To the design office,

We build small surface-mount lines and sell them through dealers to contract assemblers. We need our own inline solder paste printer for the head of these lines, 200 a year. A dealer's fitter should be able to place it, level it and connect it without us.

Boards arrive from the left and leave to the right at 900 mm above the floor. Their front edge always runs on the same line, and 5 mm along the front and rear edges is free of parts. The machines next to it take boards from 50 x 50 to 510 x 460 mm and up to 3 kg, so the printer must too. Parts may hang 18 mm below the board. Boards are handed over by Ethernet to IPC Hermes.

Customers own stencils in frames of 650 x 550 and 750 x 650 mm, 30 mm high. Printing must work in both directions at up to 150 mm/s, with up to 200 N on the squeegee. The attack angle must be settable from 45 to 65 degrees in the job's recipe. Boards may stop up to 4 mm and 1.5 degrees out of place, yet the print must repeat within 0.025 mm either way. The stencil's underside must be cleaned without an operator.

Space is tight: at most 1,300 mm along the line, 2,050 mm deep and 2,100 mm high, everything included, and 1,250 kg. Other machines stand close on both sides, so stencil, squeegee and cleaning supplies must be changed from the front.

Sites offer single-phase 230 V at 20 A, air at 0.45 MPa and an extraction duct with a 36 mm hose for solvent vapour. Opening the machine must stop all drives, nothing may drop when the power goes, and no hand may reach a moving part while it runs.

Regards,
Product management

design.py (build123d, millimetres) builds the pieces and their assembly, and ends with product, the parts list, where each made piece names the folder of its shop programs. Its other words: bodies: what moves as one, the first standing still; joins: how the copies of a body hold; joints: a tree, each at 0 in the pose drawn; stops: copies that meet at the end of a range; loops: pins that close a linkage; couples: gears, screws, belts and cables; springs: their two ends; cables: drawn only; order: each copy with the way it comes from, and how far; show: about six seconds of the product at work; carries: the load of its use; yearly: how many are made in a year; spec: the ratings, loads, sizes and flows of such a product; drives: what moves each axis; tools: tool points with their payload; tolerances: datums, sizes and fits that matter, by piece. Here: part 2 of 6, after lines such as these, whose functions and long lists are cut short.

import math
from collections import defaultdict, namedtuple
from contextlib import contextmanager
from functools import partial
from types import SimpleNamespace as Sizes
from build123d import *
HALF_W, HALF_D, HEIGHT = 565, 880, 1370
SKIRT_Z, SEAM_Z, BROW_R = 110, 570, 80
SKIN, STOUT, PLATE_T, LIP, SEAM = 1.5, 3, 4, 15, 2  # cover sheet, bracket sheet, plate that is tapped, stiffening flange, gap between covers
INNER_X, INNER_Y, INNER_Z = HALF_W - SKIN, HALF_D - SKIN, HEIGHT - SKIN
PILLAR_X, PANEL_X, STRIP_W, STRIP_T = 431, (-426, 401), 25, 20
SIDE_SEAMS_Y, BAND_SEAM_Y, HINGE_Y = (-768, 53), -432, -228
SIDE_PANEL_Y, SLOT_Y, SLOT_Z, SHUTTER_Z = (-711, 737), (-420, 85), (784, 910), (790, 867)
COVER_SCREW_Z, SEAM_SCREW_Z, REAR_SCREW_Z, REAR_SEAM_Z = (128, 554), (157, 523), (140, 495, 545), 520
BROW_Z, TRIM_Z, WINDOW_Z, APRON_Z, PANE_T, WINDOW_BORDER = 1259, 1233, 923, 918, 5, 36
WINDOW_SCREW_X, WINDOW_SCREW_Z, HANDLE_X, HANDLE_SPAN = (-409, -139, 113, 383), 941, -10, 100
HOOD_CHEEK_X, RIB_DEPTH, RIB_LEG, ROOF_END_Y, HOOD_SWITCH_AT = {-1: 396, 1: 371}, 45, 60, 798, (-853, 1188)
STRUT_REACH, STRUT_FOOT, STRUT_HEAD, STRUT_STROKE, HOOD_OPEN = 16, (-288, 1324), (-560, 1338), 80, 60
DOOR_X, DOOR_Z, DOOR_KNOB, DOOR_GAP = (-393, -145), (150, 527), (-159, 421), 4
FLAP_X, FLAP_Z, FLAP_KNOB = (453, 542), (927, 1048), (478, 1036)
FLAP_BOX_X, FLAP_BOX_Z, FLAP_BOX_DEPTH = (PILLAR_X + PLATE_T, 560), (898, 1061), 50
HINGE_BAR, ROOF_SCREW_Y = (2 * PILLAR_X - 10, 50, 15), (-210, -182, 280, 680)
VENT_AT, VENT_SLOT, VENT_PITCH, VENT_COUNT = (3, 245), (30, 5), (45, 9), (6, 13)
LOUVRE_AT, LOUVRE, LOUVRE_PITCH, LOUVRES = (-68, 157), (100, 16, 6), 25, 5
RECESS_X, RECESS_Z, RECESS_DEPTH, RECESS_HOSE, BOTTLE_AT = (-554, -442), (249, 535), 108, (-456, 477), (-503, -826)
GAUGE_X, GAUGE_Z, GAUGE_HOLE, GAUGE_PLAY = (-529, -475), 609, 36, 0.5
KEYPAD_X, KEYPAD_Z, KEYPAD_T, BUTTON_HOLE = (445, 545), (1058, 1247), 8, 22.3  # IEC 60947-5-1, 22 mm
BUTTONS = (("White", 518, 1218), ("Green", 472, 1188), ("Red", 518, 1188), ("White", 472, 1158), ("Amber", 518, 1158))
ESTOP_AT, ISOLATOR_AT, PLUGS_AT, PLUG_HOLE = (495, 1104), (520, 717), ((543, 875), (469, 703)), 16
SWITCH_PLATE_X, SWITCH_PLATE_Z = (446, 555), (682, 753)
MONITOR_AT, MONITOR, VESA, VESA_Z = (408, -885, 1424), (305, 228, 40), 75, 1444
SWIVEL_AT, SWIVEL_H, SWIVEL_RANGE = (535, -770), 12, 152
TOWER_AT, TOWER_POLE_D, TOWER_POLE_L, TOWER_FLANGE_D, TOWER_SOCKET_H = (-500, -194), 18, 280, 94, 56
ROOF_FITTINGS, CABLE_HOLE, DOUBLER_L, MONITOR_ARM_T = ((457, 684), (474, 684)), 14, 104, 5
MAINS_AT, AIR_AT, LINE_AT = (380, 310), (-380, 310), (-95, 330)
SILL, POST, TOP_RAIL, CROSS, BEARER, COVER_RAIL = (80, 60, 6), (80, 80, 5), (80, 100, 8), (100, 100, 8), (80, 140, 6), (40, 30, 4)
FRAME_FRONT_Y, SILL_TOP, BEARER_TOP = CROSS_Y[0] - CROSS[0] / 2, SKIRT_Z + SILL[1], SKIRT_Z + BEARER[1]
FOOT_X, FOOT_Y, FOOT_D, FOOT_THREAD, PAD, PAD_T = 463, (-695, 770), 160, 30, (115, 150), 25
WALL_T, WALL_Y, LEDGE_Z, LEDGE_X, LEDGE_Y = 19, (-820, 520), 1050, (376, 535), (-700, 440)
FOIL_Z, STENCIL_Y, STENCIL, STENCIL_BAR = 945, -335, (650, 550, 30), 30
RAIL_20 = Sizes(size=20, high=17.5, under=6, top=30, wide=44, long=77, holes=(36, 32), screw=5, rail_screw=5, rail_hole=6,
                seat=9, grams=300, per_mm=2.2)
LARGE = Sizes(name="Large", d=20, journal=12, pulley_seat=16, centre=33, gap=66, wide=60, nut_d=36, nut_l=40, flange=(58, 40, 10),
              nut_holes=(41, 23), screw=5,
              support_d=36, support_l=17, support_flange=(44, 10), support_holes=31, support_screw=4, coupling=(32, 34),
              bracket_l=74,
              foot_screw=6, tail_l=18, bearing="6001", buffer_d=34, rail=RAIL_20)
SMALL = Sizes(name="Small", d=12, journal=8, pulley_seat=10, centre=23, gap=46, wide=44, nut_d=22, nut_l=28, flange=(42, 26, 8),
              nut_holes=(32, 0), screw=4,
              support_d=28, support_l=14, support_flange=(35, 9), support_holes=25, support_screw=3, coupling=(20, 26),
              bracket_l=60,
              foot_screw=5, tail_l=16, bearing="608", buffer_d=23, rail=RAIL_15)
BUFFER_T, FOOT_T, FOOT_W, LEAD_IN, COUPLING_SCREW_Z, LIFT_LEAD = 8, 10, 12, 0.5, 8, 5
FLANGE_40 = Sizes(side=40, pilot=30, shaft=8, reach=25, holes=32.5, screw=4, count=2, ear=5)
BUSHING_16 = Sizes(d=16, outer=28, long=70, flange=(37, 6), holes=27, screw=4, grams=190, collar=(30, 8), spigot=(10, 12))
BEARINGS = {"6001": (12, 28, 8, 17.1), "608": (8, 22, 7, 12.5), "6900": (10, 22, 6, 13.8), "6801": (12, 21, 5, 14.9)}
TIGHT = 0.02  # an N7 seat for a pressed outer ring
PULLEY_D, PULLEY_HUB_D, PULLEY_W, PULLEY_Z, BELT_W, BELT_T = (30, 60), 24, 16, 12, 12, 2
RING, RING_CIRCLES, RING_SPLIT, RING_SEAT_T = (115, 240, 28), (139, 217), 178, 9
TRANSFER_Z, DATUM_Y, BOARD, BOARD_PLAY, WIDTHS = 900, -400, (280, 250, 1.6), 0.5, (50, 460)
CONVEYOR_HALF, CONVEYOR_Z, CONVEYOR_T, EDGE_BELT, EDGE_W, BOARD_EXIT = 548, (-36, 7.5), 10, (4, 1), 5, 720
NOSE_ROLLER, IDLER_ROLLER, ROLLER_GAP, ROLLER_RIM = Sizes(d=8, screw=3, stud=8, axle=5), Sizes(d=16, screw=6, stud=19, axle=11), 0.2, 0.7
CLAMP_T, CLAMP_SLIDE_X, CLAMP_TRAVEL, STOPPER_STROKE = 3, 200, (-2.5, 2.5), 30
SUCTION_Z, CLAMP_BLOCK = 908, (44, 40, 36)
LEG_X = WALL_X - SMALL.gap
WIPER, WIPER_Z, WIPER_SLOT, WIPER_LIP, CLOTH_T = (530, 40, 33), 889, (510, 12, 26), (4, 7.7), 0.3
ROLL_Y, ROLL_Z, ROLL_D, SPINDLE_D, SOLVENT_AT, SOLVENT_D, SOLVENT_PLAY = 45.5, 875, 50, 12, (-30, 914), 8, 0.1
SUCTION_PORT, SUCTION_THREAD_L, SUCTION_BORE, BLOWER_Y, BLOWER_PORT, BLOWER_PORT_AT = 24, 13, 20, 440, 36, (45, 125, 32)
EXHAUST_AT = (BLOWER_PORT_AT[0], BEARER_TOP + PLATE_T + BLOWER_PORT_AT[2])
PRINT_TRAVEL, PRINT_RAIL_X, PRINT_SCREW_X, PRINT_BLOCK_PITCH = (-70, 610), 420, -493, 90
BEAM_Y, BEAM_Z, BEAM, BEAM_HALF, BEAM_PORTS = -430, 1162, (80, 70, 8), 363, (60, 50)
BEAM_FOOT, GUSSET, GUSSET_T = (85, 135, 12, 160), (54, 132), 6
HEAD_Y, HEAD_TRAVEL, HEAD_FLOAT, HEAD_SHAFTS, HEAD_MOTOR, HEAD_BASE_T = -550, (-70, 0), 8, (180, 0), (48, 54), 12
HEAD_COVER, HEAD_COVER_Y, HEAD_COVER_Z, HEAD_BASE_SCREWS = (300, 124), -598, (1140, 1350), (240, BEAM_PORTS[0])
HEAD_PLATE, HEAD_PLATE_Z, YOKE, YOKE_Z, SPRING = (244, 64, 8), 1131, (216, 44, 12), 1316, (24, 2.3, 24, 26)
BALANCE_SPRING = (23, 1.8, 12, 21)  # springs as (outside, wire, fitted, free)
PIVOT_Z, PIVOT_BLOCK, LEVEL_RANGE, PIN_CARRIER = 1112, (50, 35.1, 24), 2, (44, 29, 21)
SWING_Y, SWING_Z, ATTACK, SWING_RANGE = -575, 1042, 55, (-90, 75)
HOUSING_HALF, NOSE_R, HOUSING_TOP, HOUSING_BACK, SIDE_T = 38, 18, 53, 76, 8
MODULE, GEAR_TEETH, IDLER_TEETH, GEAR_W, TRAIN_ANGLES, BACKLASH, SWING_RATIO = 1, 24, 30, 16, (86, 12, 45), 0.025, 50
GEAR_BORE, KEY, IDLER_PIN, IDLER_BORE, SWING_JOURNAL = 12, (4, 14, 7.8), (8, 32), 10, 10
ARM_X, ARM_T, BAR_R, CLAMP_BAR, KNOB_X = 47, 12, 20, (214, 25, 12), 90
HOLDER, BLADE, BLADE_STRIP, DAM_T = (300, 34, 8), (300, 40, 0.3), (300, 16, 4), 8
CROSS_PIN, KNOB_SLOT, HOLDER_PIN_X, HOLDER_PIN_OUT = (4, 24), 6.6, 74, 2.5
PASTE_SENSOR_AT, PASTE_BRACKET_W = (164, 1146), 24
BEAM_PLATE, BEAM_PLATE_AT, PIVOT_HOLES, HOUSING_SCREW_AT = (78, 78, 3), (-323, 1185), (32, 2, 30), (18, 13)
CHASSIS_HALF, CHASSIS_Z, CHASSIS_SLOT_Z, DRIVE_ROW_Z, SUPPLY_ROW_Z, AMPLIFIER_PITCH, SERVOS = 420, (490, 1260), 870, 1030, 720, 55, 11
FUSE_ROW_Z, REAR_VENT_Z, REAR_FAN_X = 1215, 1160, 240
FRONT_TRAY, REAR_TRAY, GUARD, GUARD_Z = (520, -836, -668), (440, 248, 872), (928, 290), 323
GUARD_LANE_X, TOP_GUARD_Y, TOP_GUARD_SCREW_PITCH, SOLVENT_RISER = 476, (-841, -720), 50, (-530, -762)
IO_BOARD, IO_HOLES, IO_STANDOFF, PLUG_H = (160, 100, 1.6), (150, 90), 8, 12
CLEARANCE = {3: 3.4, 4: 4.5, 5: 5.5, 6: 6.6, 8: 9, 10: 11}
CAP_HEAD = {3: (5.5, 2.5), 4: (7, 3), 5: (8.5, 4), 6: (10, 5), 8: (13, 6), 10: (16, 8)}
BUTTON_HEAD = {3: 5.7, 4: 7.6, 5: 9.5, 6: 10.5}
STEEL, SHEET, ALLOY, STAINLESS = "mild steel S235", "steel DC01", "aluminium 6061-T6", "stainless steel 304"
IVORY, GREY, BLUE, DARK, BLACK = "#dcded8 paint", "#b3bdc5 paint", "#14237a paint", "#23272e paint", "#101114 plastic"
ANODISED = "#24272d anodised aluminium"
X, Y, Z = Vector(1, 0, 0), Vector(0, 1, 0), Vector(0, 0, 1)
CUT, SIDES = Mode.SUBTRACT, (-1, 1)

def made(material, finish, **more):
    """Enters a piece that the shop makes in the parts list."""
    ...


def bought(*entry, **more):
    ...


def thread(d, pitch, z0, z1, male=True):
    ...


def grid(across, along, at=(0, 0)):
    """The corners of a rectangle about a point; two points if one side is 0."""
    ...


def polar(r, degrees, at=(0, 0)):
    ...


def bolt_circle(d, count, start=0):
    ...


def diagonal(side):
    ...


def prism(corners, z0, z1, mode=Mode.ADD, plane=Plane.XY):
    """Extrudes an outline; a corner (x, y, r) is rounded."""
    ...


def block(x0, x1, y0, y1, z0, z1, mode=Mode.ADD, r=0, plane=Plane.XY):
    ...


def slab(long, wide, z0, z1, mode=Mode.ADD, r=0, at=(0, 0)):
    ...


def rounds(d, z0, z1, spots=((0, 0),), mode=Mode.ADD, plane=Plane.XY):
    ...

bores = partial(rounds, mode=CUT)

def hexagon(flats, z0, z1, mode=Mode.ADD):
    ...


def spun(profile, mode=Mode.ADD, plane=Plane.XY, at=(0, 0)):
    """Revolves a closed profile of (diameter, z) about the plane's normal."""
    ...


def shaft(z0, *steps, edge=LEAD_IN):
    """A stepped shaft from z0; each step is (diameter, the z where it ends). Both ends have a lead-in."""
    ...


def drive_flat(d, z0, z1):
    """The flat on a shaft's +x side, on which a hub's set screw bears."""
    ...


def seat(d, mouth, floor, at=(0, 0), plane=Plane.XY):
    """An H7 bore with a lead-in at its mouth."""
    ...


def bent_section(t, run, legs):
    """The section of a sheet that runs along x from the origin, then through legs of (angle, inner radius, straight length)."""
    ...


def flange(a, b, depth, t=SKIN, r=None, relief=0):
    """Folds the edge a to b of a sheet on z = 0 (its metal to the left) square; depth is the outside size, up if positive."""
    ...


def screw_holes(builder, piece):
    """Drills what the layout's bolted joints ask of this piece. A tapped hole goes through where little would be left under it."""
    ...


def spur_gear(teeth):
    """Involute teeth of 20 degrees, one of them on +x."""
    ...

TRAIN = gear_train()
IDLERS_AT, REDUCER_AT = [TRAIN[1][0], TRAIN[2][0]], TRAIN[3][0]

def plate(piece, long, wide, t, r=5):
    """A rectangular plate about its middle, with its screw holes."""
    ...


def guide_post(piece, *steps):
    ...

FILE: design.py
@made(STAINLESS, "stainless steel")
def make_solvent_bar():
    jets, pitch = 11, 50
    with BuildPart() as bar:
        rounds(SOLVENT_D, -LEG_X - 15, LEG_X - 3)
        bores(SOLVENT_D - 2, -LEG_X - 15, LEG_X - 3)
        bores(1, 0, SOLVENT_D, [(0, (k - jets // 2) * pitch) for k in range(jets)], plane=Plane.YZ)
    return bar.part


# ---------------------------------------------------------------- Print beam and head

@made("aluminium 6063-T6", ANODISED)
def make_print_beam():
    """Hollow extrusion with solid corners for the end screws."""
    wide, high, wall = BEAM
    y, z, corner = wide / 2 - wall, high / 2 - wall, 14
    with BuildPart() as beam:
        block(-wide / 2, wide / 2, -high / 2, high / 2, -BEAM_HALF, BEAM_HALF, r=2, plane=Plane.YZ)
        prism([(-y + corner, -z, 3), (y - corner, -z, 3), (y, -z + corner, 3), (y, z - corner, 3), (y - corner, z, 3),
               (-y + corner, z, 3),
               (-y, z - corner, 3), (-y, -z + corner, 3)], -BEAM_HALF, BEAM_HALF, CUT, Plane.YZ)
        screw_holes(beam, "Print beam")
    return beam.part


@made(ALLOY, "aluminium")
def make_beam_foot():
    wide, high, wall, long = BEAM_FOOT
    with BuildPart() as angle:
        prism([(0, 0), (wide, 0), (wide, wall), (wall, wall), (wall, high), (0, high)], -long / 2, long / 2, plane=Plane.YZ)
        screw_holes(angle, "Beam foot")
    return angle.part


@made(ALLOY, "aluminium")
def make_gusset():
    wide, high = GUSSET
    with BuildPart() as gusset:
        prism([(-2, 0, 2), (wide, 0, 2), (wide, 14, 2), (16, high, 2), (-2, high, 2)], 0, GUSSET_T)
        screw_holes(gusset, "Gusset")
    return gusset.part


@made(STAINLESS, "stainless steel")
def make_beam_plate():
    return plate("Beam plate", *BEAM_PLATE, r=3)


@made(ALLOY, "aluminium")
def make_nut_arm():
    """Steps up from the beam's foot to the top of the print nut block."""
    rise, reach = LARGE.gap - RAIL_20.top - BEAM_FOOT[2], PRINT_SCREW_X + PRINT_RAIL_X - LARGE.wide / 2
    with BuildPart() as arm:
        prism([(24, 0), (24, rise + FOOT_T), (reach, rise + FOOT_T), (reach, rise), (-24, rise, 7), (-24, 0)], -20, 20)
        screw_holes(arm, "Nut arm")
    return arm.part


@made(ALLOY, "aluminium")
def make_head_base():
    half = HEAD_COVER[0] / 2 - SKIN
    with BuildPart() as base:
        block(-half, half, HEAD_COVER_Y - HEAD_Y + 5, BEAM_Y - HEAD_Y + BEAM[0] / 2, 0, HEAD_BASE_T, r=3)
        for spot in grid(*HEAD_SHAFTS):
            seat(BUSHING_16.outer, HEAD_BASE_T, 0, spot)
        seat(SMALL.support_d, HEAD_BASE_T, 0)
        screw_holes(base, "Head base")
    return base.part


HEAD_MOTOR_Z = PULLEY_Z + FLANGE_40.reach + 1


@made(ALLOY, "aluminium")
def make_motor_pillar():
    with BuildPart() as pillar:
        shaft(0, (9, HEAD_MOTOR_Z))
        screw_holes(pillar, "Motor pillar")
    return pillar.part


@made(ALLOY, "aluminium")
def make_yoke():
    with BuildPart() as yoke:
        slab(*YOKE[:2], 0, YOKE[2], r=8)
        for spot in grid(*HEAD_SHAFTS):
            seat(BUSHING_16.d + 2, YOKE[2], 0, spot)
        bores(SMALL.d + 3, 0, YOKE[2])
        screw_holes(yoke, "Yoke")
    return yoke.part


def coil_spring(outer, wire, fitted):
    with BuildPart() as spring:
        rounds(outer, 0, fitted)
        bores(outer - 2 * wire, 0, fitted)
    return spring.part


@made("spring steel", "steel")
def make_head_spring():
    return coil_spring(*SPRING[:3])


@made("spring steel", "steel")
def make_balance_spring():
    return coil_spring(*BALANCE_SPRING[:3])


HEAD_SHAFT_L = YOKE_Z + YOKE[2] + BALANCE_SPRING[2] - HEAD_PLATE_Z - HEAD_PLATE[2]


@made("hardened shaft steel", "steel")
def make_head_shaft():
    return guide_post("Head shaft", 0, (BUSHING_16.d, HEAD_SHAFT_L))


@made(ALLOY, "aluminium")
def make_head_plate():
    return plate("Head plate", *HEAD_PLATE, r=3)


@made(SHEET, "#7d8a9b paint")
def make_head_cover():
    half, high = HEAD_COVER[0] / 2, HEAD_COVER_Z[1] - HEAD_COVER_Z[0]
    with BuildPart() as cover:
        block(-half, half, 0, high, 0, SKIN)
        flange((half, 0), (half, high - 5), -HEAD_COVER[1], relief=5)
        flange((-half, high - 5), (-half, 0), -HEAD_COVER[1], relief=5)
        flange((half - 5, high), (5 - half, high), -HEAD_COVER[1] / 2)
        screw_holes(cover, "Head cover")
    return cover.part


@made(ALLOY, "aluminium")
def make_pin_carrier():
    wide, high, thick = PIN_CARRIER
    with BuildPart() as carrier:
        block(-wide / 2, wide / 2, HEAD_PLATE_Z - PIVOT_Z - high, HEAD_PLATE_Z - PIVOT_Z, 0, thick)
        rounds(14.5, thick, thick + 1)  # shoulder for the bearing's inner ring
        seat(BEARINGS["6801"][0], thick + 1, 0)
        screw_holes(carrier, "Pin carrier")
    return carrier.part


@made(ALLOY, "aluminium")
def make_pivot_block():
    """Its upper corners meet the head plate at the ends of the levelling range."""
    wide, high, thick = PIVOT_BLOCK
    low = SWING_Z + HOUSING_TOP - PIVOT_Z
    with BuildPart() as pivot:
        block(-wide / 2, wide / 2, low, low + high, 0, thick)
        seat(BEARINGS["6801"][1] - TIGHT, thick, 0)
        screw_holes(pivot, "Pivot block")
    return pivot.part


@made("stainless steel 303", "stainless steel")
def make_pivot_spacer():
    """Locked in the pivot block's bore, it is the shoulder of both outer rings."""
    _, outer, race, _ = BEARINGS["6801"]
    long = PIVOT_BLOCK[2] - 2 * race - 2
    with BuildPart() as spacer:
        shaft(0, (outer - 0.1, long), edge=0.3)
        bores(outer - 4, 0, long)
    return spacer.part


def housing_blank(z0, z1):
    """The gear housing's side view: a round nose that the blade swings round, and a hump behind for motor and reducer."""
    belly, hump = 12, 30
    prism([(-NOSE_R, HOUSING_TOP, 2), (-NOSE_R, 0), (NOSE_R, 0), (NOSE_R, belly, 10.5), (62, belly, 5), (HOUSING_BACK, 30, 5),
           (HOUSING_BACK, HOUSING_BACK + 2, 4), (hump, HOUSING_BACK + 2, 4), (hump, HOUSING_TOP, 10.5)], z0, z1)
    rounds(2 * NOSE_R, z0, z1)


@made(ALLOY, "#8794a8 anodised aluminium")
def make_gear_housing():
    floor = HOUSING_HALF - GEAR_W - 2
    with BuildPart() as housing:
        housing_blank(-HOUSING_HALF, HOUSING_HALF)
        for centre, teeth, _ in TRAIN:
            bores(MODULE * (teeth + 4), floor, HOUSING_HALF, [centre])
        bores(GEAR_BORE + 4, -HOUSING_HALF, floor)
        bores(SMALL.coupling[0] + 2, -HOUSING_HALF, floor, [REDUCER_AT])
        for spot in IDLERS_AT:
            seat(IDLER_PIN[0], floor, HOUSING_HALF + 5 - IDLER_PIN[1], spot)
        screw_holes(housing, "Gear housing")
    return housing.part


def side_plate(piece, side):
    """Closes the housing and seats a bearing of the swing shaft; z = 0 lies on the housing."""
    _, outer, race, _ = BEARINGS["6900"]
    with BuildPart() as cheek:
        housing_blank(*sorted((0, side * SIDE_T)))
        seat(outer - TIGHT, 0, side * race)
        bores(outer - 6, -SIDE_T, SIDE_T)
        if side < 0:
            seat(FLANGE_40.pilot, -SIDE_T, 0, REDUCER_AT)
        else:
            seat(28, SIDE_T, 0, REDUCER_AT)
            for spot in IDLERS_AT:
                seat(IDLER_PIN[0], 0, 5.5, spot)
        screw_holes(cheek, piece)
    return cheek.part


@made(ALLOY, "#8794a8 anodised aluminium")
def make_motor_side_plate():
    return side_plate("Motor side plate", -1)


@made(ALLOY, "#8794a8 anodised aluminium")
def make_reducer_side_plate():
    return side_plate("Reducer side plate", 1)


@made("case-hardening steel 16MnCr5", "steel")
def make_swing_gear():
    with BuildPart() as gear:
        spur_gear(GEAR_TEETH)
        bores(GEAR_BORE, 0, GEAR_W)
        block(0, KEY[2], -KEY[0] / 2, KEY[0] / 2, 0, GEAR_W, CUT)  # DIN 6885 keyway
    return gear.part


@made("case-hardening steel 16MnCr5", "steel")
def make_idler_gear():
    with BuildPart() as gear:
        spur_gear(IDLER_TEETH)
        bores(IDLER_BORE, 0, GEAR_W)
    return gear.part


GEAR_X, SIDE_X, KEY_FLOOR = HOUSING_HALF - GEAR_W - 1, HOUSING_HALF + SIDE_T, GEAR_BORE / 2 - 2.5
SWING_SHAFT = ((SWING_JOURNAL - 0.03, -SIDE_X), (SWING_JOURNAL, -HOUSING_HALF), (GEAR_BORE - 0.03, HOUSING_HALF),
               (SWING_JOURNAL, SIDE_X), (SWING_JOURNAL - 0.03, ARM_X + ARM_T))


@made("alloy steel 42CrMo4", "steel")
def make_swing_shaft():
    with BuildPart() as spindle:
        shaft(-ARM_X - ARM_T, *SWING_SHAFT)
        with BuildSketch(Plane.YZ.offset(KEY_FLOOR)):  # DIN 6885 keyseat
            with Locations((0, GEAR_X + GEAR_W / 2)):
                SlotOverall(KEY[1], KEY[0], rotation=90)
        extrude(amount=KEY[0], mode=CUT)
        screw_holes(spindle, "Swing shaft")
    return spindle.part


@made("steel C45", "nickel")
def make_swing_arm():
    half = CLAMP_BAR[1] / 2
    with BuildPart() as arm:
        prism([(-half, -BAR_R), (half, -BAR_R), (half, 11, 7), (-half, 11, 7)], -ARM_T / 2, ARM_T / 2)
        seat(SWING_JOURNAL, ARM_T / 2, -ARM_T / 2)
        screw_holes(arm, "Swing arm")
    return arm.part


@made(ALLOY, "aluminium")
def make_clamp_bar():
    """Its slots open upward: with the knobs slackened, the holder comes off its two pins and hangs in them until it is lifted out."""
    with BuildPart() as bar:
        slab(*CLAMP_BAR[:2], 0, CLAMP_BAR[2], r=2)
        with BuildSketch(), Locations(*grid(2 * KNOB_X, 0, (0, CLAMP_BAR[1] / 2))):
            SlotCenterToCenter(CLAMP_BAR[1], KNOB_SLOT, rotation=90)
        extrude(amount=CLAMP_BAR[2], mode=CUT)
        screw_holes(bar, "Clamp bar")
    return bar.part


@made(ALLOY, "aluminium")
def make_blade_holder():
    return plate("Blade holder", *HOLDER, r=0)


@made("stainless spring steel 301", "stainless steel")
def make_squeegee():
    return plate("Squeegee", *BLADE, r=1)


@made(STAINLESS, "stainless steel")
def make_clamp_strip():
    """The blade's spine. It leaves 12 mm of each edge free to flex, and the face that rolls the paste smooth."""
    return plate("Clamp strip", *BLADE_STRIP, r=1)


@made("acetal (POM)", "white plastic")
def make_end_dam():
    """Keeps the paste roll in; its flanks clear the foil at the flattest attack. y = 0 is the blade."""
    half, top = BLADE[1] / 2 - 0.5, BLADE_STRIP[2] + HOLDER[2] + 4
    with BuildPart() as dam:
        prism([(-half, 0, 1), (0, -half, 4), (half, 0, 1), (half - 3, top, 2), (3 - half, top, 2)], 0, DAM_T)
        screw_holes(dam, "End dam")
    return dam.part


@made(STAINLESS, "stainless steel")
def make_sensor_bracket():
    """Hangs from the beam's front and slants in under the head cover; x runs down from the first bend."""
    t, rise = 2, 78
    with BuildPart() as bracket:
        across = Plane((-rise, 0, 0), x_dir=X, z_dir=-Y)
        extrude(across * bent_section(t, rise, [(-45, 3, 52), (-45, 3, 32)]), PASTE_BRACKET_W, dir=-Y)
        block(-rise, -20, 0, 20, 0, t)
        flange((-20, 20), (-rise, 20), 26, t)
        screw_holes(bracket, "Sensor bracket")
    return bracket.part


# ---------------------------------------------------------------- Covers; x runs along the machine's face, y is the height, z = 0 the inner face (the outer one on the left side's covers)

def brow(x0, x1, bottom, top_run, r=BROW_R):
    """A sheet that rises from the height bottom, rolls over and runs on level."""
    section = bent_section(SKIN, HEIGHT - BROW_R - bottom, [(-90, r - SKIN, top_run)])
    extrude(Plane((x0, bottom, 0), x_dir=Y, z_dir=X) * section, x1 - x0, dir=X)


def band(side, top_run):
    """The strip that forms a pillar's face and top; its foot is screwed to the base."""
    x0, x1 = sorted((side * PILLAR_X, side * INNER_X))
    brow(x0, x1, SEAM_Z, top_run)
    flange((x0, SEAM_Z), (x1, SEAM_Z), -36)


FRONT_RUN = HALF_D - BROW_R + BAND_SEAM_Y - 0.5
BAND_TOP = Plane((0, INNER_Z, -INNER_Y), x_dir=X, z_dir=Y)
LOWER_Z = (SKIRT_Z, SEAM_Z - SEAM)


@made(SHEET, IVORY)
def make_left_band():
    with BuildPart() as strip:
        band(-1, FRONT_RUN)
        for x in GAUGE_X:
            slab(GAUGE_HOLE + GAUGE_PLAY, GAUGE_HOLE + GAUGE_PLAY, 0, SKIN, CUT, 1, (x, GAUGE_Z))
        screw_holes(strip, "Left band")
    return strip.part


@made(SHEET, IVORY)
def make_right_band():
    with BuildPart() as strip:
        band(1, FRONT_RUN)
        block(KEYPAD_X[0] + 10, KEYPAD_X[1] - 10, KEYPAD_Z[0] + 24, KEYPAD_Z[1] - 12, 0, SKIN, CUT, 12)
        block(*FLAP_X, *FLAP_Z, 0, SKIN, CUT, 1)
        bores(BUTTON_HOLE, 0, SKIN, [ISOLATOR_AT])
        bores(PLUG_HOLE, 0, SKIN, PLUGS_AT)
        bores(CABLE_HOLE, 0, SKIN, [SWIVEL_AT], plane=BAND_TOP)
        screw_holes(strip, "Right band")
    return strip.part


def rear_band(piece, side, d, spots):
    with BuildPart() as strip:
        band(-side, HALF_D - BROW_R - BAND_SEAM_Y - 0.5)
        bores(d, 0, SKIN, [(-x, -y) for x, y in spots], plane=BAND_TOP)
        screw_holes(strip, piece)
    return strip.part


@made(SHEET, IVORY)
def make_left_rear_band():
    return rear_band("Left rear band", -1, CABLE_HOLE, [TOWER_AT])


@made(SHEET, IVORY)
def make_right_rear_band():
    return rear_band("Right rear band", 1, 8, ROOF_FITTINGS)


@made(SHEET, IVORY)
def make_front_cheek():
    low, step, high, seam = SEAM_Z + 1, SIDE_PANEL_Y[0] - SEAM, LEDGE_Z + SEAM, BAND_SEAM_Y - 0.5
    with BuildPart() as cheek:
        prism([(-HALF_D, low), (step, low), (step, high, 1), (seam, high), (seam, HEIGHT), (-HALF_D, HEIGHT, BROW_R)], 0, SKIN)
    return cheek.part


@made(SHEET, IVORY)
def make_rear_cheek():
    low, step, high, seam = SEAM_Z + 1, SIDE_PANEL_Y[1] + SEAM, LEDGE_Z + SEAM, BAND_SEAM_Y + 0.5
    with BuildPart() as cheek:
        prism([(seam, high), (step, high, 1), (step, low), (HALF_D, low), (HALF_D, HEIGHT, BROW_R), (seam, HEIGHT)], 0, SKIN)
    return cheek.part


@made(STEEL, IVORY)
def make_rib():
    """Stiffens the inner edge of a pillar's bands; carries roof, apron and gas strut."""
    low, leg, under, (strut_y, strut_z) = SEAM_Z + 5, INNER_Y - RIB_LEG, INNER_Z - RIB_DEPTH, STRUT_FOOT
    with BuildPart() as rib:
        prism([(-INNER_Y, low), (-leg, low, 3), (-leg, under, 60), (strut_y - 70, under, 10), (strut_y - 18, strut_z - 16, 10),
               (strut_y + 18, strut_z - 16, 10), (strut_y + 70, under, 10), (leg, under, 60), (leg, low, 3), (INNER_Y, low),
               (INNER_Y, INNER_Z, BROW_R - SKIN), (-INNER_Y, INNER_Z, BROW_R - SKIN)], 0, PLATE_T)
        screw_holes(rib, "Rib")
    return rib.part


@made(STEEL, IVORY)
def make_doubler():
    """Spans a pillar's top from rib to cheek, under the tower or the monitor's swivel."""
    return plate("Doubler", INNER_X - PILLAR_X - PLATE_T - 1, DOUBLER_L, PLATE_T)


def side_panel(piece, side):
    front, back = SIDE_PANEL_Y
    with BuildPart() as panel:
        block(front, back, SEAM_Z, LEDGE_Z, 0, SKIN)
        block(*SLOT_Y, *SLOT_Z, 0, SKIN, CUT, 3)
        flange((front, SEAM_Z), (back, SEAM_Z), -side * 36)
        flange((back, LEDGE_Z), (front, LEDGE_Z), -side * 55)
        screw_holes(panel, piece)
    return panel.part


@made(SHEET, IVORY)
def make_right_side_panel():
    return side_panel("Right side panel", 1)


@made(SHEET, IVORY)
def make_left_side_panel():
    return side_panel("Left side panel", -1)


@made(SHEET, GREY)
def make_shutter():
    with BuildPart() as shutter:
        block(SLOT_Y[0] - 20, SLOT_Y[1] + 20, *SHUTTER_Z, 0, SKIN, r=3)
    return shutter.part


def side_lip(y, side, front):
    """Stiffens an upright edge of a lower side cover between sill and top rail."""
    ends = [(y, SILL_TOP + 5), (y, SEAM_Z - TOP_RAIL[1] - 5)]
    flange(*(ends[::-1] if front else ends), -side * LIP, relief=3)


def louvred_cover(piece, side):
    front, back = SIDE_SEAMS_Y[0] + SEAM / 2, SIDE_SEAMS_Y[1] - SEAM / 2
    long, wide, high = LOUVRE
    with BuildPart() as cover:
        block(front, back, *LOWER_Z, 0, SKIN)
        side_lip(front, side, True)
        side_lip(back, side, False)
        with BuildPart(mode=Mode.PRIVATE) as hood:
            prism([(-wide / 2, 0), (wide / 2, 0), (-wide / 2, side * high)], -long / 2, long / 2, plane=Plane.YZ)
            prism([(-long / 2, 0), (long / 2, 0), (0, side * long / 2)], -wide, wide, Mode.INTERSECT, Plane.XZ)
        for level, mode in ((SKIN * (side > 0), Mode.ADD), (SKIN * (side < 0), CUT)):
            with Locations(*[(LOUVRE_AT[0], LOUVRE_AT[1] + k * LOUVRE_PITCH, level) for k in range(LOUVRES)]):
                add(hood.part, mode=mode)
        screw_holes(cover, piece)
    return cover.part


@made(SHEET, IVORY)
def make_right_louvred_cover():
    return louvred_cover("Right louvred cover", 1)


@made(SHEET, IVORY)
def make_left_louvred_cover():
    return louvred_cover("Left louvred cover", -1)


def plain_cover(piece, side):
    with BuildPart() as cover:
        block(SIDE_SEAMS_Y[1] + SEAM / 2, HALF_D, *LOWER_Z, 0, SKIN)
        side_lip(SIDE_SEAMS_Y[1] + SEAM / 2, side, True)
        screw_holes(cover, piece)
    return cover.part


@made(SHEET, IVORY)
def make_right_plain_cover():
    return plain_cover("Right plain cover", 1)


@made(SHEET, IVORY)
def make_left_plain_cover():
    return plain_cover("Left plain cover", -1)


CORNER_DEPTH = HALF_D + SIDE_SEAMS_Y[0] - SEAM / 2


@made(SHEET, IVORY)
def make_right_corner():
    with BuildPart() as corner:
        block(PILLAR_X + 1, HALF_W, *LOWER_Z, 0, SKIN)
        flange((HALF_W, LOWER_Z[0]), (HALF_W, LOWER_Z[1]), -CORNER_DEPTH)
        screw_holes(corner, "Right corner")
    return corner.part


@made(SHEET, IVORY)
def make_left_corner():
    with BuildPart() as corner:
        block(-HALF_W, 1 - PILLAR_X, *LOWER_Z, 0, SKIN)
        block(*RECESS_X, *RECESS_Z, 0, SKIN, CUT, 2)
        flange((-HALF_W, LOWER_Z[1]), (-HALF_W, LOWER_Z[0]), -CORNER_DEPTH)
        screw_holes(corner, "Left corner")
    return corner.part


@made(SHEET, IVORY)
def make_bottle_recess():
    """Back, floor and right wall; the corner cover's own flange is the left wall."""
    left, right, floor, top = STOUT - INNER_X, RECESS_X[1] + SKIN, RECESS_Z[0] - SKIN, RECESS_Z[1] + 2
    with BuildPart() as recess:
        block(left, right, floor, top, 0, SKIN)
        flange((right, floor + 5), (right, top), RECESS_DEPTH, relief=5)
        flange((left, floor), (right - 5, floor), RECESS_DEPTH)
        bores(CABLE_HOLE, 0, SKIN, [RECESS_HOSE])
    return recess.part


@made(SHEET, GREY)
def make_vent_panel():
    (left, right), (columns, rows) = PANEL_X, VENT_COUNT
    low, high = SKIRT_Z + COVER_RAIL[1] + 5, SEAM_Z - COVER_RAIL[1] - 5
    with BuildPart() as panel:
        block(left, right, *LOWER_Z, 0, SKIN)
        block(*DOOR_X, *DOOR_Z, 0, SKIN, CUT, 2)
        with BuildSketch():
            for row in range(rows):
                with Locations((VENT_AT[0], VENT_AT[1] + (row - rows // 2) * VENT_PITCH[1])), GridLocations(VENT_PITCH[0], 0, columns - row % 2, 1):
                    SlotOverall(*VENT_SLOT)
        extrude(amount=SKIN, mode=CUT)
        flange((right, low), (right, high), -LIP, relief=2)
        flange((left, high), (left, low), -LIP, relief=2)
        screw_holes(panel, "Vent panel")
    return panel.part


@made(SHEET, GREY)
def make_service_door():
    left, right, low, high = DOOR_X[0] + DOOR_GAP, DOOR_X[1] - DOOR_GAP, DOOR_Z[0] + DOOR_GAP, DOOR_Z[1] - DOOR_GAP
    with BuildPart() as door:
        block(left, right, low, high, 0, SKIN)
        flange((left, low), (right, low), -12)
        flange((right, high), (left, high), -12)
        screw_holes(door, "Service door")
    return door.part


@made(SHEET, IVORY)
def make_flap():
    with BuildPart() as flap:
        block(FLAP_X[0] + 1, FLAP_X[1] - SEAM, FLAP_Z[0] + DOOR_GAP, FLAP_Z[1] - SEAM, 0, SKIN, r=1)
        screw_holes(flap, "Flap")
    return flap.part


@made("galvanised steel DX51D", "zinc steel")
def make_flap_box():
    """Closes the pocket behind the flap on all sides, so that no hand gets into the machine there."""
    (left, right), (low, high) = FLAP_BOX_X, FLAP_BOX_Z
    with BuildPart() as box:
        block(left, right, low, high, 0, SKIN)
        flange((right, low + 5), (right, high - 5), FLAP_BOX_DEPTH, relief=5)
        flange((left, high - 5), (left, low + 5), FLAP_BOX_DEPTH, relief=5)
        flange((left + 5, low), (right - 5, low), FLAP_BOX_DEPTH)
        flange((right - 5, high), (left + 5, high), FLAP_BOX_DEPTH)
        screw_holes(box, "Flap box")
    return box.part


@made(SHEET, GREY)
def make_apron():
    (left, right), low = PANEL_X, SEAM_Z + 3
    with BuildPart() as apron:
        block(left, right, low, APRON_Z, 0, SKIN)
        flange((right, low + 5), (right, APRON_Z - 5), -24, relief=5)
        flange((left, APRON_Z - 5), (left, low + 5), -24, relief=5)
        flange((left + 5, low), (right - 5, low), -24)
        flange((right - 5, APRON_Z), (left + 5, APRON_Z), -24)
        screw_holes(apron, "Apron")
    return apron.part


@made(SHEET, BLUE)
def make_lower_strip():
    with BuildPart() as strip:
        block(PILLAR_X - STRIP_W, PILLAR_X, *LOWER_Z, 0, SKIN, r=1)
        screw_holes(strip, "Lower strip")
    return strip.part


STRIP_RISE, STRIP_RUN = HEIGHT - BROW_R - SEAM_Z - 1, HALF_D - BROW_R + HINGE_Y


@made("aluminium 6063-T6", BLUE)
def make_upper_strip():
    with BuildPart() as strip:
        extrude(bent_section(STRIP_T, STRIP_RISE, [(90, BROW_R - STRIP_T, STRIP_RUN)]), STRIP_W, dir=Z)
        screw_holes(strip, "Upper strip")
    return strip.part


@made(SHEET, GREY)
def make_hood():
    with BuildPart() as hood:
        brow(*PANEL_X, BROW_Z, STRIP_RUN - SEAM)
        screw_holes(hood, "Hood")
    return hood.part


@made(SHEET, GREY)
def make_hood_cheek():
    front, back, under, low = STOUT - INNER_Y, HINGE_Y - 15, INNER_Z - RIB_DEPTH, WINDOW_Z + 100
    with BuildPart() as cheek:
        prism([(front, low), (front + 15, low, 3), (front + RIB_DEPTH, under, 50), (STRUT_HEAD[0] + 60, under, 50),
               (back, INNER_Z - 20, 5), (back, INNER_Z), (front, INNER_Z, BROW_R)], 0, STOUT)
        screw_holes(cheek, "Hood cheek")
    return cheek.part


@made(SHEET, DARK)
def make_window_frame():
    left, right = PANEL_X[0] + 1, PANEL_X[1] - 1
    with BuildPart() as surround:
        block(left, right, WINDOW_Z, HEIGHT - BROW_R - 5, 0, STOUT, r=6)
        block(left + WINDOW_BORDER, right - WINDOW_BORDER, WINDOW_Z + WINDOW_BORDER - 4, TRIM_Z, 0, STOUT, CUT, 3)
        screw_holes(surround, "Window frame")
    return surround.part


@made("acrylic", "#0c1420 smoked clear")
def make_window():
    with BuildPart() as pane:
        block(PANEL_X[0] + 1, PANEL_X[1] - 1, WINDOW_Z, BROW_Z - SEAM, 0, PANE_T, r=6)
        screw_holes(pane, "Window")
    return pane.part


@made(SHEET, GREY)
def make_window_trim():
    with BuildPart() as trim:
        block(PANEL_X[0] + 2, PANEL_X[1] - 2, TRIM_Z, BROW_Z - SEAM, 0, STOUT, r=1)
    return trim.part


HANDLE_D, HANDLE_R, HANDLE_OUT = 10, 14, 32


@made(STAINLESS, "chrome")
def make_handle():
    half = HANDLE_SPAN / 2
    with BuildPart() as handle:
        with BuildLine(Plane.XZ):
            FilletPolyline((-half, 0), (-half, HANDLE_OUT), (half, HANDLE_OUT), (half, 0), radius=HANDLE_R)
        with BuildSketch(), Locations((-half, 0)):
            Circle(HANDLE_D / 2)
        sweep()
        screw_holes(handle, "Handle")
    return handle.part


@made(SHEET, GREY)
def make_roof():
    front, back = HINGE_Y + SEAM, ROOF_END_Y - 45
    with BuildPart() as roof:
        block(-PILLAR_X, PILLAR_X, front, ROOF_END_Y, 0, SKIN)
        flange((PILLAR_X, front + 5), (PILLAR_X, back), -40, relief=5)
        flange((-PILLAR_X, back), (-PILLAR_X, front + 5), -40, relief=5)
        flange((5 - PILLAR_X, front), (PILLAR_X - 5, front), -LIP)
        screw_holes(roof, "Roof")
    return roof.part


@made(STEEL, GREY)
def make_hinge_bar():
    """Spans under the roof's front edge from rib to rib, and takes the hood's hinges and the struts' lift."""
    return plate("Hinge bar", *HINGE_BAR, r=0)


@made(SHEET, GREY)
def make_upper_rear_cover():
    with BuildPart() as cover:
        brow(SEAM - PILLAR_X, PILLAR_X - SEAM, REAR_SEAM_Z + 1, 40, BROW_R - SKIN)
        with BuildSketch():
            with Locations((0, REAR_VENT_Z)), GridLocations(*VENT_PITCH, 16, 8):
                SlotOverall(*VENT_SLOT)
            with Locations(*grid(2 * REAR_FAN_X, 0, (0, SEAM_Z + 70))), GridLocations(VENT_SLOT[0] + 5, VENT_PITCH[1], 4, 13):
                SlotOverall(*VENT_SLOT)
        extrude(amount=SKIN, mode=CUT)
        screw_holes(cover, "Upper rear cover")
    return cover.part


@made(SHEET, GREY)
def make_lower_rear_cover():
    (low, high), notch = LOWER_Z, REAR_SEAM_Z - 1
    with BuildPart() as cover:
        prism([(-INNER_X, low), (INNER_X, low), (INNER_X, high), (PILLAR_X, high), (PILLAR_X, notch, 1), (-PILLAR_X, notch, 1),
               (-PILLAR_X, high), (-INNER_X, high)], 0, SKIN)
        bores(20.5, 0, SKIN, [(-x, z) for x, z in (MAINS_AT, AIR_AT, LINE_AT)])
        bores(BLOWER_PORT + 1, 0, SKIN, [(-EXHAUST_AT[0], EXHAUST_AT[1])])
        screw_holes(cover, "Lower rear cover")
    return cover.part


@made(ALLOY, IVORY)
def make_keypad():
    with BuildPart() as pad:
        block(*KEYPAD_X, *KEYPAD_Z, 0, KEYPAD_T, r=12)
        bores(BUTTON_HOLE, 0, KEYPAD_T, [ESTOP_AT, *[button[1:] for button in BUTTONS]])
        screw_holes(pad, "Keypad")
    return pad.part

@made(SHEET, IVORY)
def make_switch_plate():
    with BuildPart() as escutcheon:
        block(*SWITCH_PLATE_X, *SWITCH_PLATE_Z, 0, SKIN, r=8)
        bores(BUTTON_HOLE, 0, SKIN, [ISOLATOR_AT])
        bores(PLUG_HOLE, 0, SKIN, PLUGS_AT[1:])
    return escutcheon.part


@made(STEEL, IVORY)
def make_monitor_bracket():
    low, top, left, right = HEIGHT + SWIVEL_H, VESA_Z + 50, MONITOR_AT[0] - 50, SWIVEL_AT[0] + 22
    reach = SWIVEL_AT[1] - MONITOR_AT[1]
    with BuildPart() as bracket:
        prism([(left, low, 5), (right, low), (right, low + 35, 5), (left + 100, top, 5), (left, top, 5)], 0, MONITOR_ARM_T)
        flange((right - 70, low), (right, low), -reach - 25, MONITOR_ARM_T, relief=5)
        bores(CABLE_HOLE, -low - MONITOR_ARM_T, -low, [(SWIVEL_AT[0], MONITOR_ARM_T - reach)], plane=Plane.XZ)
        screw_holes(bracket, "Monitor bracket")  # VESA 75
    return bracket.part


@made(ALLOY, "polished aluminium")
def make_tower_flange():
    pole, rim = TOWER_POLE_D / 2 + 0.1, TOWER_FLANGE_D / 2
    with BuildPart() as socket:
        with BuildSketch(Plane.XZ) as section:
            Polygon((7, 0), (rim, 0), (rim, 9), (rim - 2, 11), (13, 11), (13, TOWER_SOCKET_H), (pole, TOWER_SOCKET_H), (pole, 20),
                    (7, 20), align=None)
            fillet(section.vertices().sort_by_distance((13, 11, 0))[0], 8)
        revolve()
        screw_holes(socket, "Tower flange")
    return socket.part


@made(STAINLESS, "chrome")
def make_tower_pole():
    with BuildPart() as pole:
        rounds(TOWER_POLE_D, 0, TOWER_POLE_L)
        bores(TOWER_POLE_D - 4, 0, TOWER_POLE_L)
    return pole.part


STRUT_EYE = (8, 6)


@made("free-cutting steel 11SMnPb30", "zinc steel")
def make_strut_pin():
    """Stands a gas strut's eye off its plate; a screw runs through it."""
    d, wide = STRUT_EYE
    with BuildPart() as pin:
        shaft(0, (20, STRUT_REACH - wide / 2 - 0.1), (d - 0.05, STRUT_REACH + wide / 2 + 0.1), edge=0.3)
        bores(CLEARANCE[5], 0, STRUT_REACH + wide)
    return pin.part


@made(ALLOY, ANODISED)
def make_strut_block():
    """Brings the right strut's foot out from under the blue strip."""
    return plate("Strut block", 120, 40, STRIP_W, r=0)


# ---------------------------------------------------------------- Trays and board

@made(STEEL, DARK)
def make_chassis():
    (low, top), half = CHASSIS_Z, CHASSIS_HALF
    with BuildPart() as chassis:
        block(-half, half, low, top, 0, PLATE_T)
        slab(2 * half - 70, 80, 0, PLATE_T, CUT, 20, (0, CHASSIS_SLOT_Z))  # cable way
        flange((half, low), (half, top), 40, PLATE_T)
        flange((-half, top), (-half, low), 40, PLATE_T)
        screw_holes(chassis, "Chassis")
    return chassis.part


def tray(piece, half, front, back):
    with BuildPart() as sheet:
        block(-half, half, front, back, 0, PLATE_T, r=8)
        screw_holes(sheet, piece)
    return sheet.part


@made(STEEL, "zinc steel")
def make_front_tray():
    return tray("Front tray", *FRONT_TRAY)


@made(STEEL, "zinc steel")
def make_rear_tray():
    return tray("Rear tray", *REAR_TRAY)


@made("galvanised steel DX51D", "zinc steel")
def make_guard():
    """Shuts the bay behind the service door off from the table; cables pass between its ends and the posts."""
    return plate("Guard", *GUARD, SKIN)


@made("galvanised steel DX51D", "zinc steel")
def make_top_guard():
    """Roofs that bay and the bottle's recess, so that no hand reaches up from them to the table or the cleaner."""
    with BuildPart() as guard:
        block(SKIN - INNER_X, GUARD[0] / 2, *TOP_GUARD_Y, 0, SKIN, r=5)
        bores(CABLE_HOLE, 0, SKIN, [SOLVENT_RISER])
        screw_holes(guard, "Top guard")
    return guard.part


@made("FR4", "green")
def make_interface_board():
    with BuildPart() as board:
        slab(*IO_BOARD[:2], 0, IO_BOARD[2])
        bores(3.2, 0, IO_BOARD[2], grid(*IO_HOLES))
    return board.part


# ---------------------------------------------------------------- Bought parts, modelled to their outer sizes

def ring(inner, outer, long):
    with BuildPart() as part:
        rounds(outer, 0, long)
        if inner:
            bores(inner, 0, long)
    return part.part


def screw(head, d, long):
    wide, socket = CAP_HEAD[d]
    with BuildPart() as part:
        tip = [(0, -long), (0.77 * d, -long), (d, 0.12 * d - long)]
        if head == "Cap":
            spun([*tip, (d, 0), (wide, 0), (wide, 0.9 * d), (0.9 * wide, d), (0, d)])
            hexagon(socket, 0.45 * d, d, CUT)
        elif head in ("Button", "Truss"):
            wide = BUTTON_HEAD[d] if head == "Button" else 14
            spun([*tip, (d, 0), (wide, 0), (wide, 0.08 * d), (0.9 * wide, 0.22 * d), (0.5 * wide, 0.55 * d), (0, 0.55 * d)])
            hexagon(0.6 * d, 0.2 * d, d, CUT)
        elif head == "Countersunk":
            spun([*tip, (d, -0.62 * d), (2.24 * d, 0), (0, 0)])
            hexagon(0.6 * d, -0.44 * d, 0, CUT)
        else:
            spun([*tip, (d, 0), (0, 0)])
            hexagon(0.5 * d, -0.45 * d, 0, CUT)
    return part.part


def hex_nut(d, flats, high):
    with BuildPart() as part:
        hexagon(flats, 0, high)
        bores(d, 0, high)
    return part.part


def stepped(z0, *steps, bore=0):
    with BuildPart() as part:
        for d, z1 in steps:
            rounds(d, z0, z1)
            if bore:
                bores(bore, z0, z1)
            z0 = z1
    return part.part


def rubber_pad(long, wide, high):
    with BuildPart() as part:
        slab(long, wide, 0, high, r=2)
    return part.part


def dowel(d, long):
    with BuildPart() as part:
        shaft(0, (d, long), edge=0.6)
    return part.part


def guide_rail(size, long):
    with BuildPart() as part:
        slab(long, size.size, 0, size.high)
        for side in SIDES:
            slab(long, 4, size.high - 7, size.high - 3.5, CUT, at=(0, side * size.size / 2))
    return part.part


def guide_block(size):
    with BuildPart() as part:
        slab(size.long, size.wide - 1, size.under, size.top - 0.5)
        slab(size.long - 16, size.wide, size.under, size.top)
        slab(size.long, size.size + 0.1, 0, size.high + 0.05, CUT)
        for side in SIDES:
            slab(size.long, 3.9, size.high - 6.95, size.high - 3.55, at=(0, side * size.size / 2))
    return part.part


def ball_screw(flats, z0, *steps):
    with BuildPart() as part:
        shaft(z0, *steps)
        for flat in flats:
            drive_flat(*flat)
    return part.part


def ball_nut(size):
    """The flange lies on z = 0, the body above it."""
    across, flats, thick = size.flange
    with BuildPart() as part:
        rounds(across, 0, thick)
        slab(across + 2, flats, 0, thick, Mode.INTERSECT)
        rounds(size.nut_d - 0.04, thick, thick + size.nut_l)
        bores(size.d + 0.1, 0, thick + size.nut_l)
    return part.part


def support_housing(size):
    side, thick = size.support_flange
    with BuildPart() as part:
        slab(side, side, 0, thick, r=4)
        rounds(size.support_d - 0.04, -size.support_l, 0)
        bores(size.journal + 5.1, -size.support_l, thick)
        bores(size.journal + 8.1, thick - 3.05, thick)
    return part.part


def support_rings(size):
    """Inner rings, collar and lock nut of a support unit."""
    thick, end = size.support_flange[1], -size.support_l - 0.05
    return stepped(end - 7, (size.journal + 8, end), (size.journal + 5, thick - 3), (size.journal + 8, thick - 0.5),
                   bore=size.journal)


def coupling(size, motor):
    d, long = size.coupling
    with BuildPart() as part:
        shaft(-long / 2, (d, -3), (d - 3, 3), (d, long / 2))
        bores(size.journal, 0, long / 2)
        bores(motor.shaft, -long / 2, 0)
    return part.part


def motor_holes(face):
    return grid(face.holes, face.holes) if face.count == 4 else diagonal(face.holes)


def motor_case(motor):
    """The flange lies on z = 0; the keyed socket stands on +y at the encoder end."""
    face, half = motor.flange, motor.flange.side / 2
    notch = 2 * (half - face.holes / 2 + CAP_HEAD[face.screw][0] / 2 + 1)
    with BuildPart() as part:
        slab(face.side, face.side, -motor.long, 0, r=1)
        for corner in grid(face.side, face.side) if face.ear else ():
            slab(notch, notch, -motor.long, -face.ear, CUT, 4, corner)
        rounds(face.pilot - 0.04, 0, 2)
        block(-7, 7, half, half + 8, 4 - motor.long, 22 - motor.long)
        bores(face.shaft + 0.1, -30, 2)
        bores(half + 0.1, -30.05, -7.95)
    return part.part


def motor_rotor(motor):
    face = motor.flange
    with BuildPart() as part:
        rounds(face.side / 2, -30, -8)
        rounds(face.shaft, -8, face.reach)
        drive_flat(face.shaft, face.reach - 15, face.reach)
    return part.part


def pulley(d, bore, hub):
    """Toothed pulley to its pitch line, with one flange."""
    return stepped(-hub, *([(PULLEY_HUB_D, 0)] if hub else []), (d + 6, 1.5), (d, PULLEY_W), bore=bore)


def belt(wheels, wide, thick):
    """A closed belt round wheels (x, y, diameter), listed anticlockwise.
    For a wheel on the belt's back, the diameter is negative and takes in the belt."""
    def band_outline(extra):
        with BuildSketch() as outline:
            with BuildLine():
                runs = []
                for (x0, y0, d0), (x1, y1, d1) in zip(wheels, wheels[1:] + wheels[:1]):
                    out = math.degrees(math.atan2(y1 - y0, x1 - x0) - math.acos((d0 - d1) / 2 / math.hypot(x1 - x0, y1 - y0)))
                    runs.append(Line(polar(d0 / 2 + extra, out, (x0, y0)), polar(d1 / 2 + extra, out, (x1, y1))))
                for run, following in zip(runs, runs[1:] + runs[:1]):
                    TangentArc(run @ 1, following @ 0, tangent=run % 1)
            make_face()
        return outline.sketch

    with BuildPart() as part:
        extrude(band_outline(thick), wide, dir=Z)
        extrude(band_outline(0), wide, dir=Z, mode=CUT)
    return part.part


def ball_bushing(size):
    side, thick = size.flange
    with BuildPart() as part:
        slab(side, side, 0, thick, r=4)
        rounds(size.outer - 0.03, thick - size.long, 0)
        bores(size.d + 0.04, thick - size.long, thick)
    return part.part


def device(wide, high, deep):
    """A cabinet device on its mounting ears, with cooling slots between two plug strips."""
    with BuildPart() as part:
        slab(wide, high + 28, 0, 2, r=2)
        slab(wide, high, 2, deep, r=2)
        for end in SIDES:
            slab(wide - 4, 12, deep, deep + PLUG_H, at=(0, end * (high / 2 - 6)))
        for k in (-1, 0, 1):
            slab(wide - 12, high / 12, deep - 2, deep, CUT, at=(0, k * high / 7))
    return part.part


@bought("levelling foot 160 with M30 x 2 stud", "blackened steel", 2400, threads=thread(FOOT_THREAD, 2, 46, 135))
def make_foot():
    with BuildPart() as part:
        spun([(0, 0), (FOOT_D - 4, 0), (FOOT_D, 2), (FOOT_D, 12), (FOOT_D - 8, 16), (70, 28), (0, 28)])
        hexagon(46, 28, 46)
        rounds(FOOT_THREAD, 46, 135)
    return part.part


def roller_ring(outer):
    inner_d, outer_d, high = RING
    split = RING_SPLIT + 0.1 * outer
    with BuildPart() as part:
        far = outer_d if outer else inner_d
        spun([(split, 0), (split, high / 2 - 4), (split + 8, high / 2), (split, high / 2 + 4), (split, high), (far, high),
              (far, 0)])
    return part.part


def air_body(long, wide, high, stroke):
    """Body of a guided air cylinder, standing on z = 0; piston rod and two guide rods leave its top."""
    with BuildPart() as part:
        slab(long, wide, 0, high, r=2)
        bores(8.1, high - 32, high, [(0, 0), *grid(0.62 * long, 0)])
        bores(16.1, high - 30, high - 26 + stroke)
    return part.part


def air_plate(long, wide, high, out, thick):
    with BuildPart() as part:
        rounds(8, high - 30, high + out, [(0, 0), *grid(0.62 * long, 0)])
        rounds(16, high - 30, high - 26)
        slab(long - 6, wide - 2, high + out, high + out + thick, r=2)
    return part.part


@bought("air cylinder with slide table, 12 bore, 5 stroke", "aluminium", 110)
def make_clamp_slide_body():
    long, wide, high = CLAMP_BLOCK
    with BuildPart() as part:
        slab(long, wide, 0, high - 12)
        prism([(-4, high - 12), (4, high - 12), (6, high - 8), (-6, high - 8)], -wide / 2, wide / 2, plane=Plane.XZ)
    return part.part


@bought("air cylinder with slide table, 12 bore, 5 stroke", "steel", 60)
def make_clamp_slide_table():
    long, wide, high = CLAMP_BLOCK
    with BuildPart() as part:
        slab(long, wide + 2 * CLAMP_TRAVEL[0] - 1, high - 11.9, high)
        prism([(-4.05, high - 12), (4.05, high - 12), (6.1, high - 7.95), (-6.1, high - 7.95)], -wide / 2, wide / 2, CUT, Plane.XZ)
    return part.part


@bought(f"pin air cylinder with foot, 10 bore, {STOPPER_STROKE} stroke", "aluminium", 50)
def make_stopper_body():
    with BuildPart() as part:
        slab(40, 10, 0, 10)
        block(-8, 8, -STOPPER_STROKE - 18, 5, 10, 26)
        bores(6.1, -5, STOPPER_STROKE + 8, [(0, 18)], plane=Plane.XZ)
    return part.part


def roller_stud(size):
    with BuildPart() as part:
        shaft(-size.stud, (size.screw, 0), (size.axle, EDGE_W - 1), (size.axle + 1.5, EDGE_W), edge=0.3)
        hexagon(0.6 * size.screw, EDGE_W - 2.5, EDGE_W, CUT)
    return part.part


def roller_wheel(size):
    with BuildPart() as part:
        rounds(size.d, ROLLER_GAP, EDGE_W)
        rounds(size.d + 2 * ROLLER_RIM, EDGE_W - 0.5, EDGE_W)
        bores(size.axle + 0.06, 0, EDGE_W)
        bores(size.axle + 1.6, EDGE_W - 1.05, EDGE_W)
    return part.part


@bought("photoelectric sensor 24 V 20 mA", BLACK, 12)
def make_optical_sensor():
    with BuildPart() as part:
        slab(32, 10, 0, 10, r=1)
        slab(12, 10, 10, 20)
    return part.part


@bought("camera with telecentric lens and ring light, 24 V 3 W", BLACK, 190)
def make_camera():
    with BuildPart() as part:
        block(-20, 20, -5, 38, 0, 5)
        block(-11, 11, -5, 38, 5, 34, r=2)
        rounds(20, 5, 32, [(0, 21)], plane=Plane.XZ)
        rounds(40, 32, 42, [(0, 21)], plane=Plane.XZ)
        bores(16, 36, 42, [(0, 21)], plane=Plane.XZ)
    return part.part


@bought("laser profile sensor with air nozzle, 24 V 2 W", "aluminium", 110)
def make_paste_sensor():
    with BuildPart() as part:
        slab(28, 16, 0, 14)
        block(-18, 14, -10, 10, 14, 46, r=2)
        block(14, 32, -8, 8, 20, 40)
        rounds(22, -6, 6, [(34, 38)], plane=Plane.XZ)
        bores(13, -8, 8, [(34, 38)], plane=Plane.XZ)
    return part.part


@bought("stencil cleaning cloth, run off its roll", "white fabric", 5, material="fabric", flexible=True)
def make_cloth():
    half, lip, shoulder, top = WIPER[1] / 2, WIPER_SLOT[1] / 2 + 1 + WIPER_LIP[0], WIPER[2], WIPER[2] + WIPER_LIP[1]
    with BuildPart() as part:
        for t, mode in ((CLOTH_T, Mode.ADD), (0, CUT)):
            side = [(half + t, ROLL_Z - WIPER_Z), (half + t, shoulder + t / 2), (lip + t / 2, top + t)]
            prism(side + [(-y, z) for y, z in side[::-1]], -WIPER[0] / 2, WIPER[0] / 2, mode, Plane.YZ)
    return part.part


FOIL_T = 0.15


@bought("framed stencil 650 x 550", "dark grey anodised aluminium", 2900, prop=True)
def make_stencil_frame():
    with BuildPart() as part:
        slab(*STENCIL[:2], 0, STENCIL[2], r=5)
        slab(STENCIL[0] - 2 * STENCIL_BAR, STENCIL[1] - 2 * STENCIL_BAR, 0, STENCIL[2], CUT)
    return part.part


@bought("framed stencil 650 x 550", "stainless steel", 450, prop=True)
def make_stencil_foil():
    with BuildPart() as part:
        with BuildSketch():
            Rectangle(STENCIL[0] - 2 * STENCIL_BAR, STENCIL[1] - 2 * STENCIL_BAR)
            with GridLocations(80, 110, 3, 2), GridLocations(8, 30, 5, 2):
                Rectangle(4, 10, mode=CUT)
        extrude(amount=FOIL_T)
    return part.part


@bought("bare circuit board to be printed, 280 x 250", "#1d6b3a plastic", 210, prop=True)
def make_work_board():
    with BuildPart() as part:
        slab(*BOARD[:2], 0, BOARD[2], r=3)
    return part.part


REDUCER = f"strain wave reducer {SWING_RATIO}:1, 11 N m, with through input shaft"


@bought(REDUCER, "steel", 260)
def make_reducer_case():
    with BuildPart() as part:
        shaft(-4, (27.96, 0), (50, 6), (46, 10), (50, 30))
        bores(GEAR_BORE + 0.1, -4, 2)
        bores(30.1, 1.95, 22.05)
        bores(6.1, 22, 30)
    return part.part


@bought(REDUCER, "steel", 70)
def make_reducer_output():
    end = GEAR_X - HOUSING_HALF - SIDE_T
    with BuildPart() as part:
        shaft(end, (GEAR_BORE - 0.03, 2), (30, 14))
        block(4, KEY[2] - 0.2, 0.01 - KEY[0] / 2, KEY[0] / 2 - 0.01, end + 1, end + 1 + KEY[1])
        bores(6.1, end, 14)
    return part.part


@bought(REDUCER, "steel", 50)
def make_wave_generator():
    end = FLANGE_40.reach + 1 - 2 * (HOUSING_HALF + SIDE_T)
    with BuildPart() as part:
        shaft(end, (SMALL.journal, -40), (6, 14.05), (30, 22), (6, 40))
        drive_flat(SMALL.journal, end, end + 12)
    return part.part


@bought("parallel key DIN 6885 A 4 x 4 x 14", "steel", 2)
def make_key():
    with BuildPart() as part:
        with BuildSketch():
            SlotOverall(KEY[1] - 0.02, KEY[0] - 0.02)
        extrude(amount=KEY[0])
    return part.part


@bought("knurled knob 22 with M5 x 18 stud", BLACK, 14, threads=thread(5, 0.8, 0, -18))
def make_knob():
    with BuildPart() as part:
        shaft(-18, (5, 0), (12, 8), (22, 18))
        bores(3, 8, 18, bolt_circle(23, 12))
    return part.part


def hinge_leaf(long, knuckle, lift, under, moving):
    """One leaf of a butt hinge along y; its pin is the origin, the leaf's underside lies at z = under."""
    side, gap = (1 if moving else -1), knuckle / 2 + 0.2
    spans = [(0.1 - long / 4, long / 4 - 0.1)] if moving else [(-long / 2, -long / 4), (long / 4, long / 2)]
    with BuildPart() as part:
        block(side * gap, side * 24, -long / 2, long / 2, under, under + lift)
        for y0, y1 in spans:
            rounds(knuckle, y0, y1, plane=Plane.XZ)
            block(side * 0.2, side * (gap - 0.4), y0, y1, under, 0)
            block(side * 0.2, side * gap, y0, y1, under, under + lift)
        rounds(knuckle / 2 + 0.1 * moving, -long / 2, long / 2, mode=CUT if moving else Mode.ADD, plane=Plane.XZ)
    return part.part
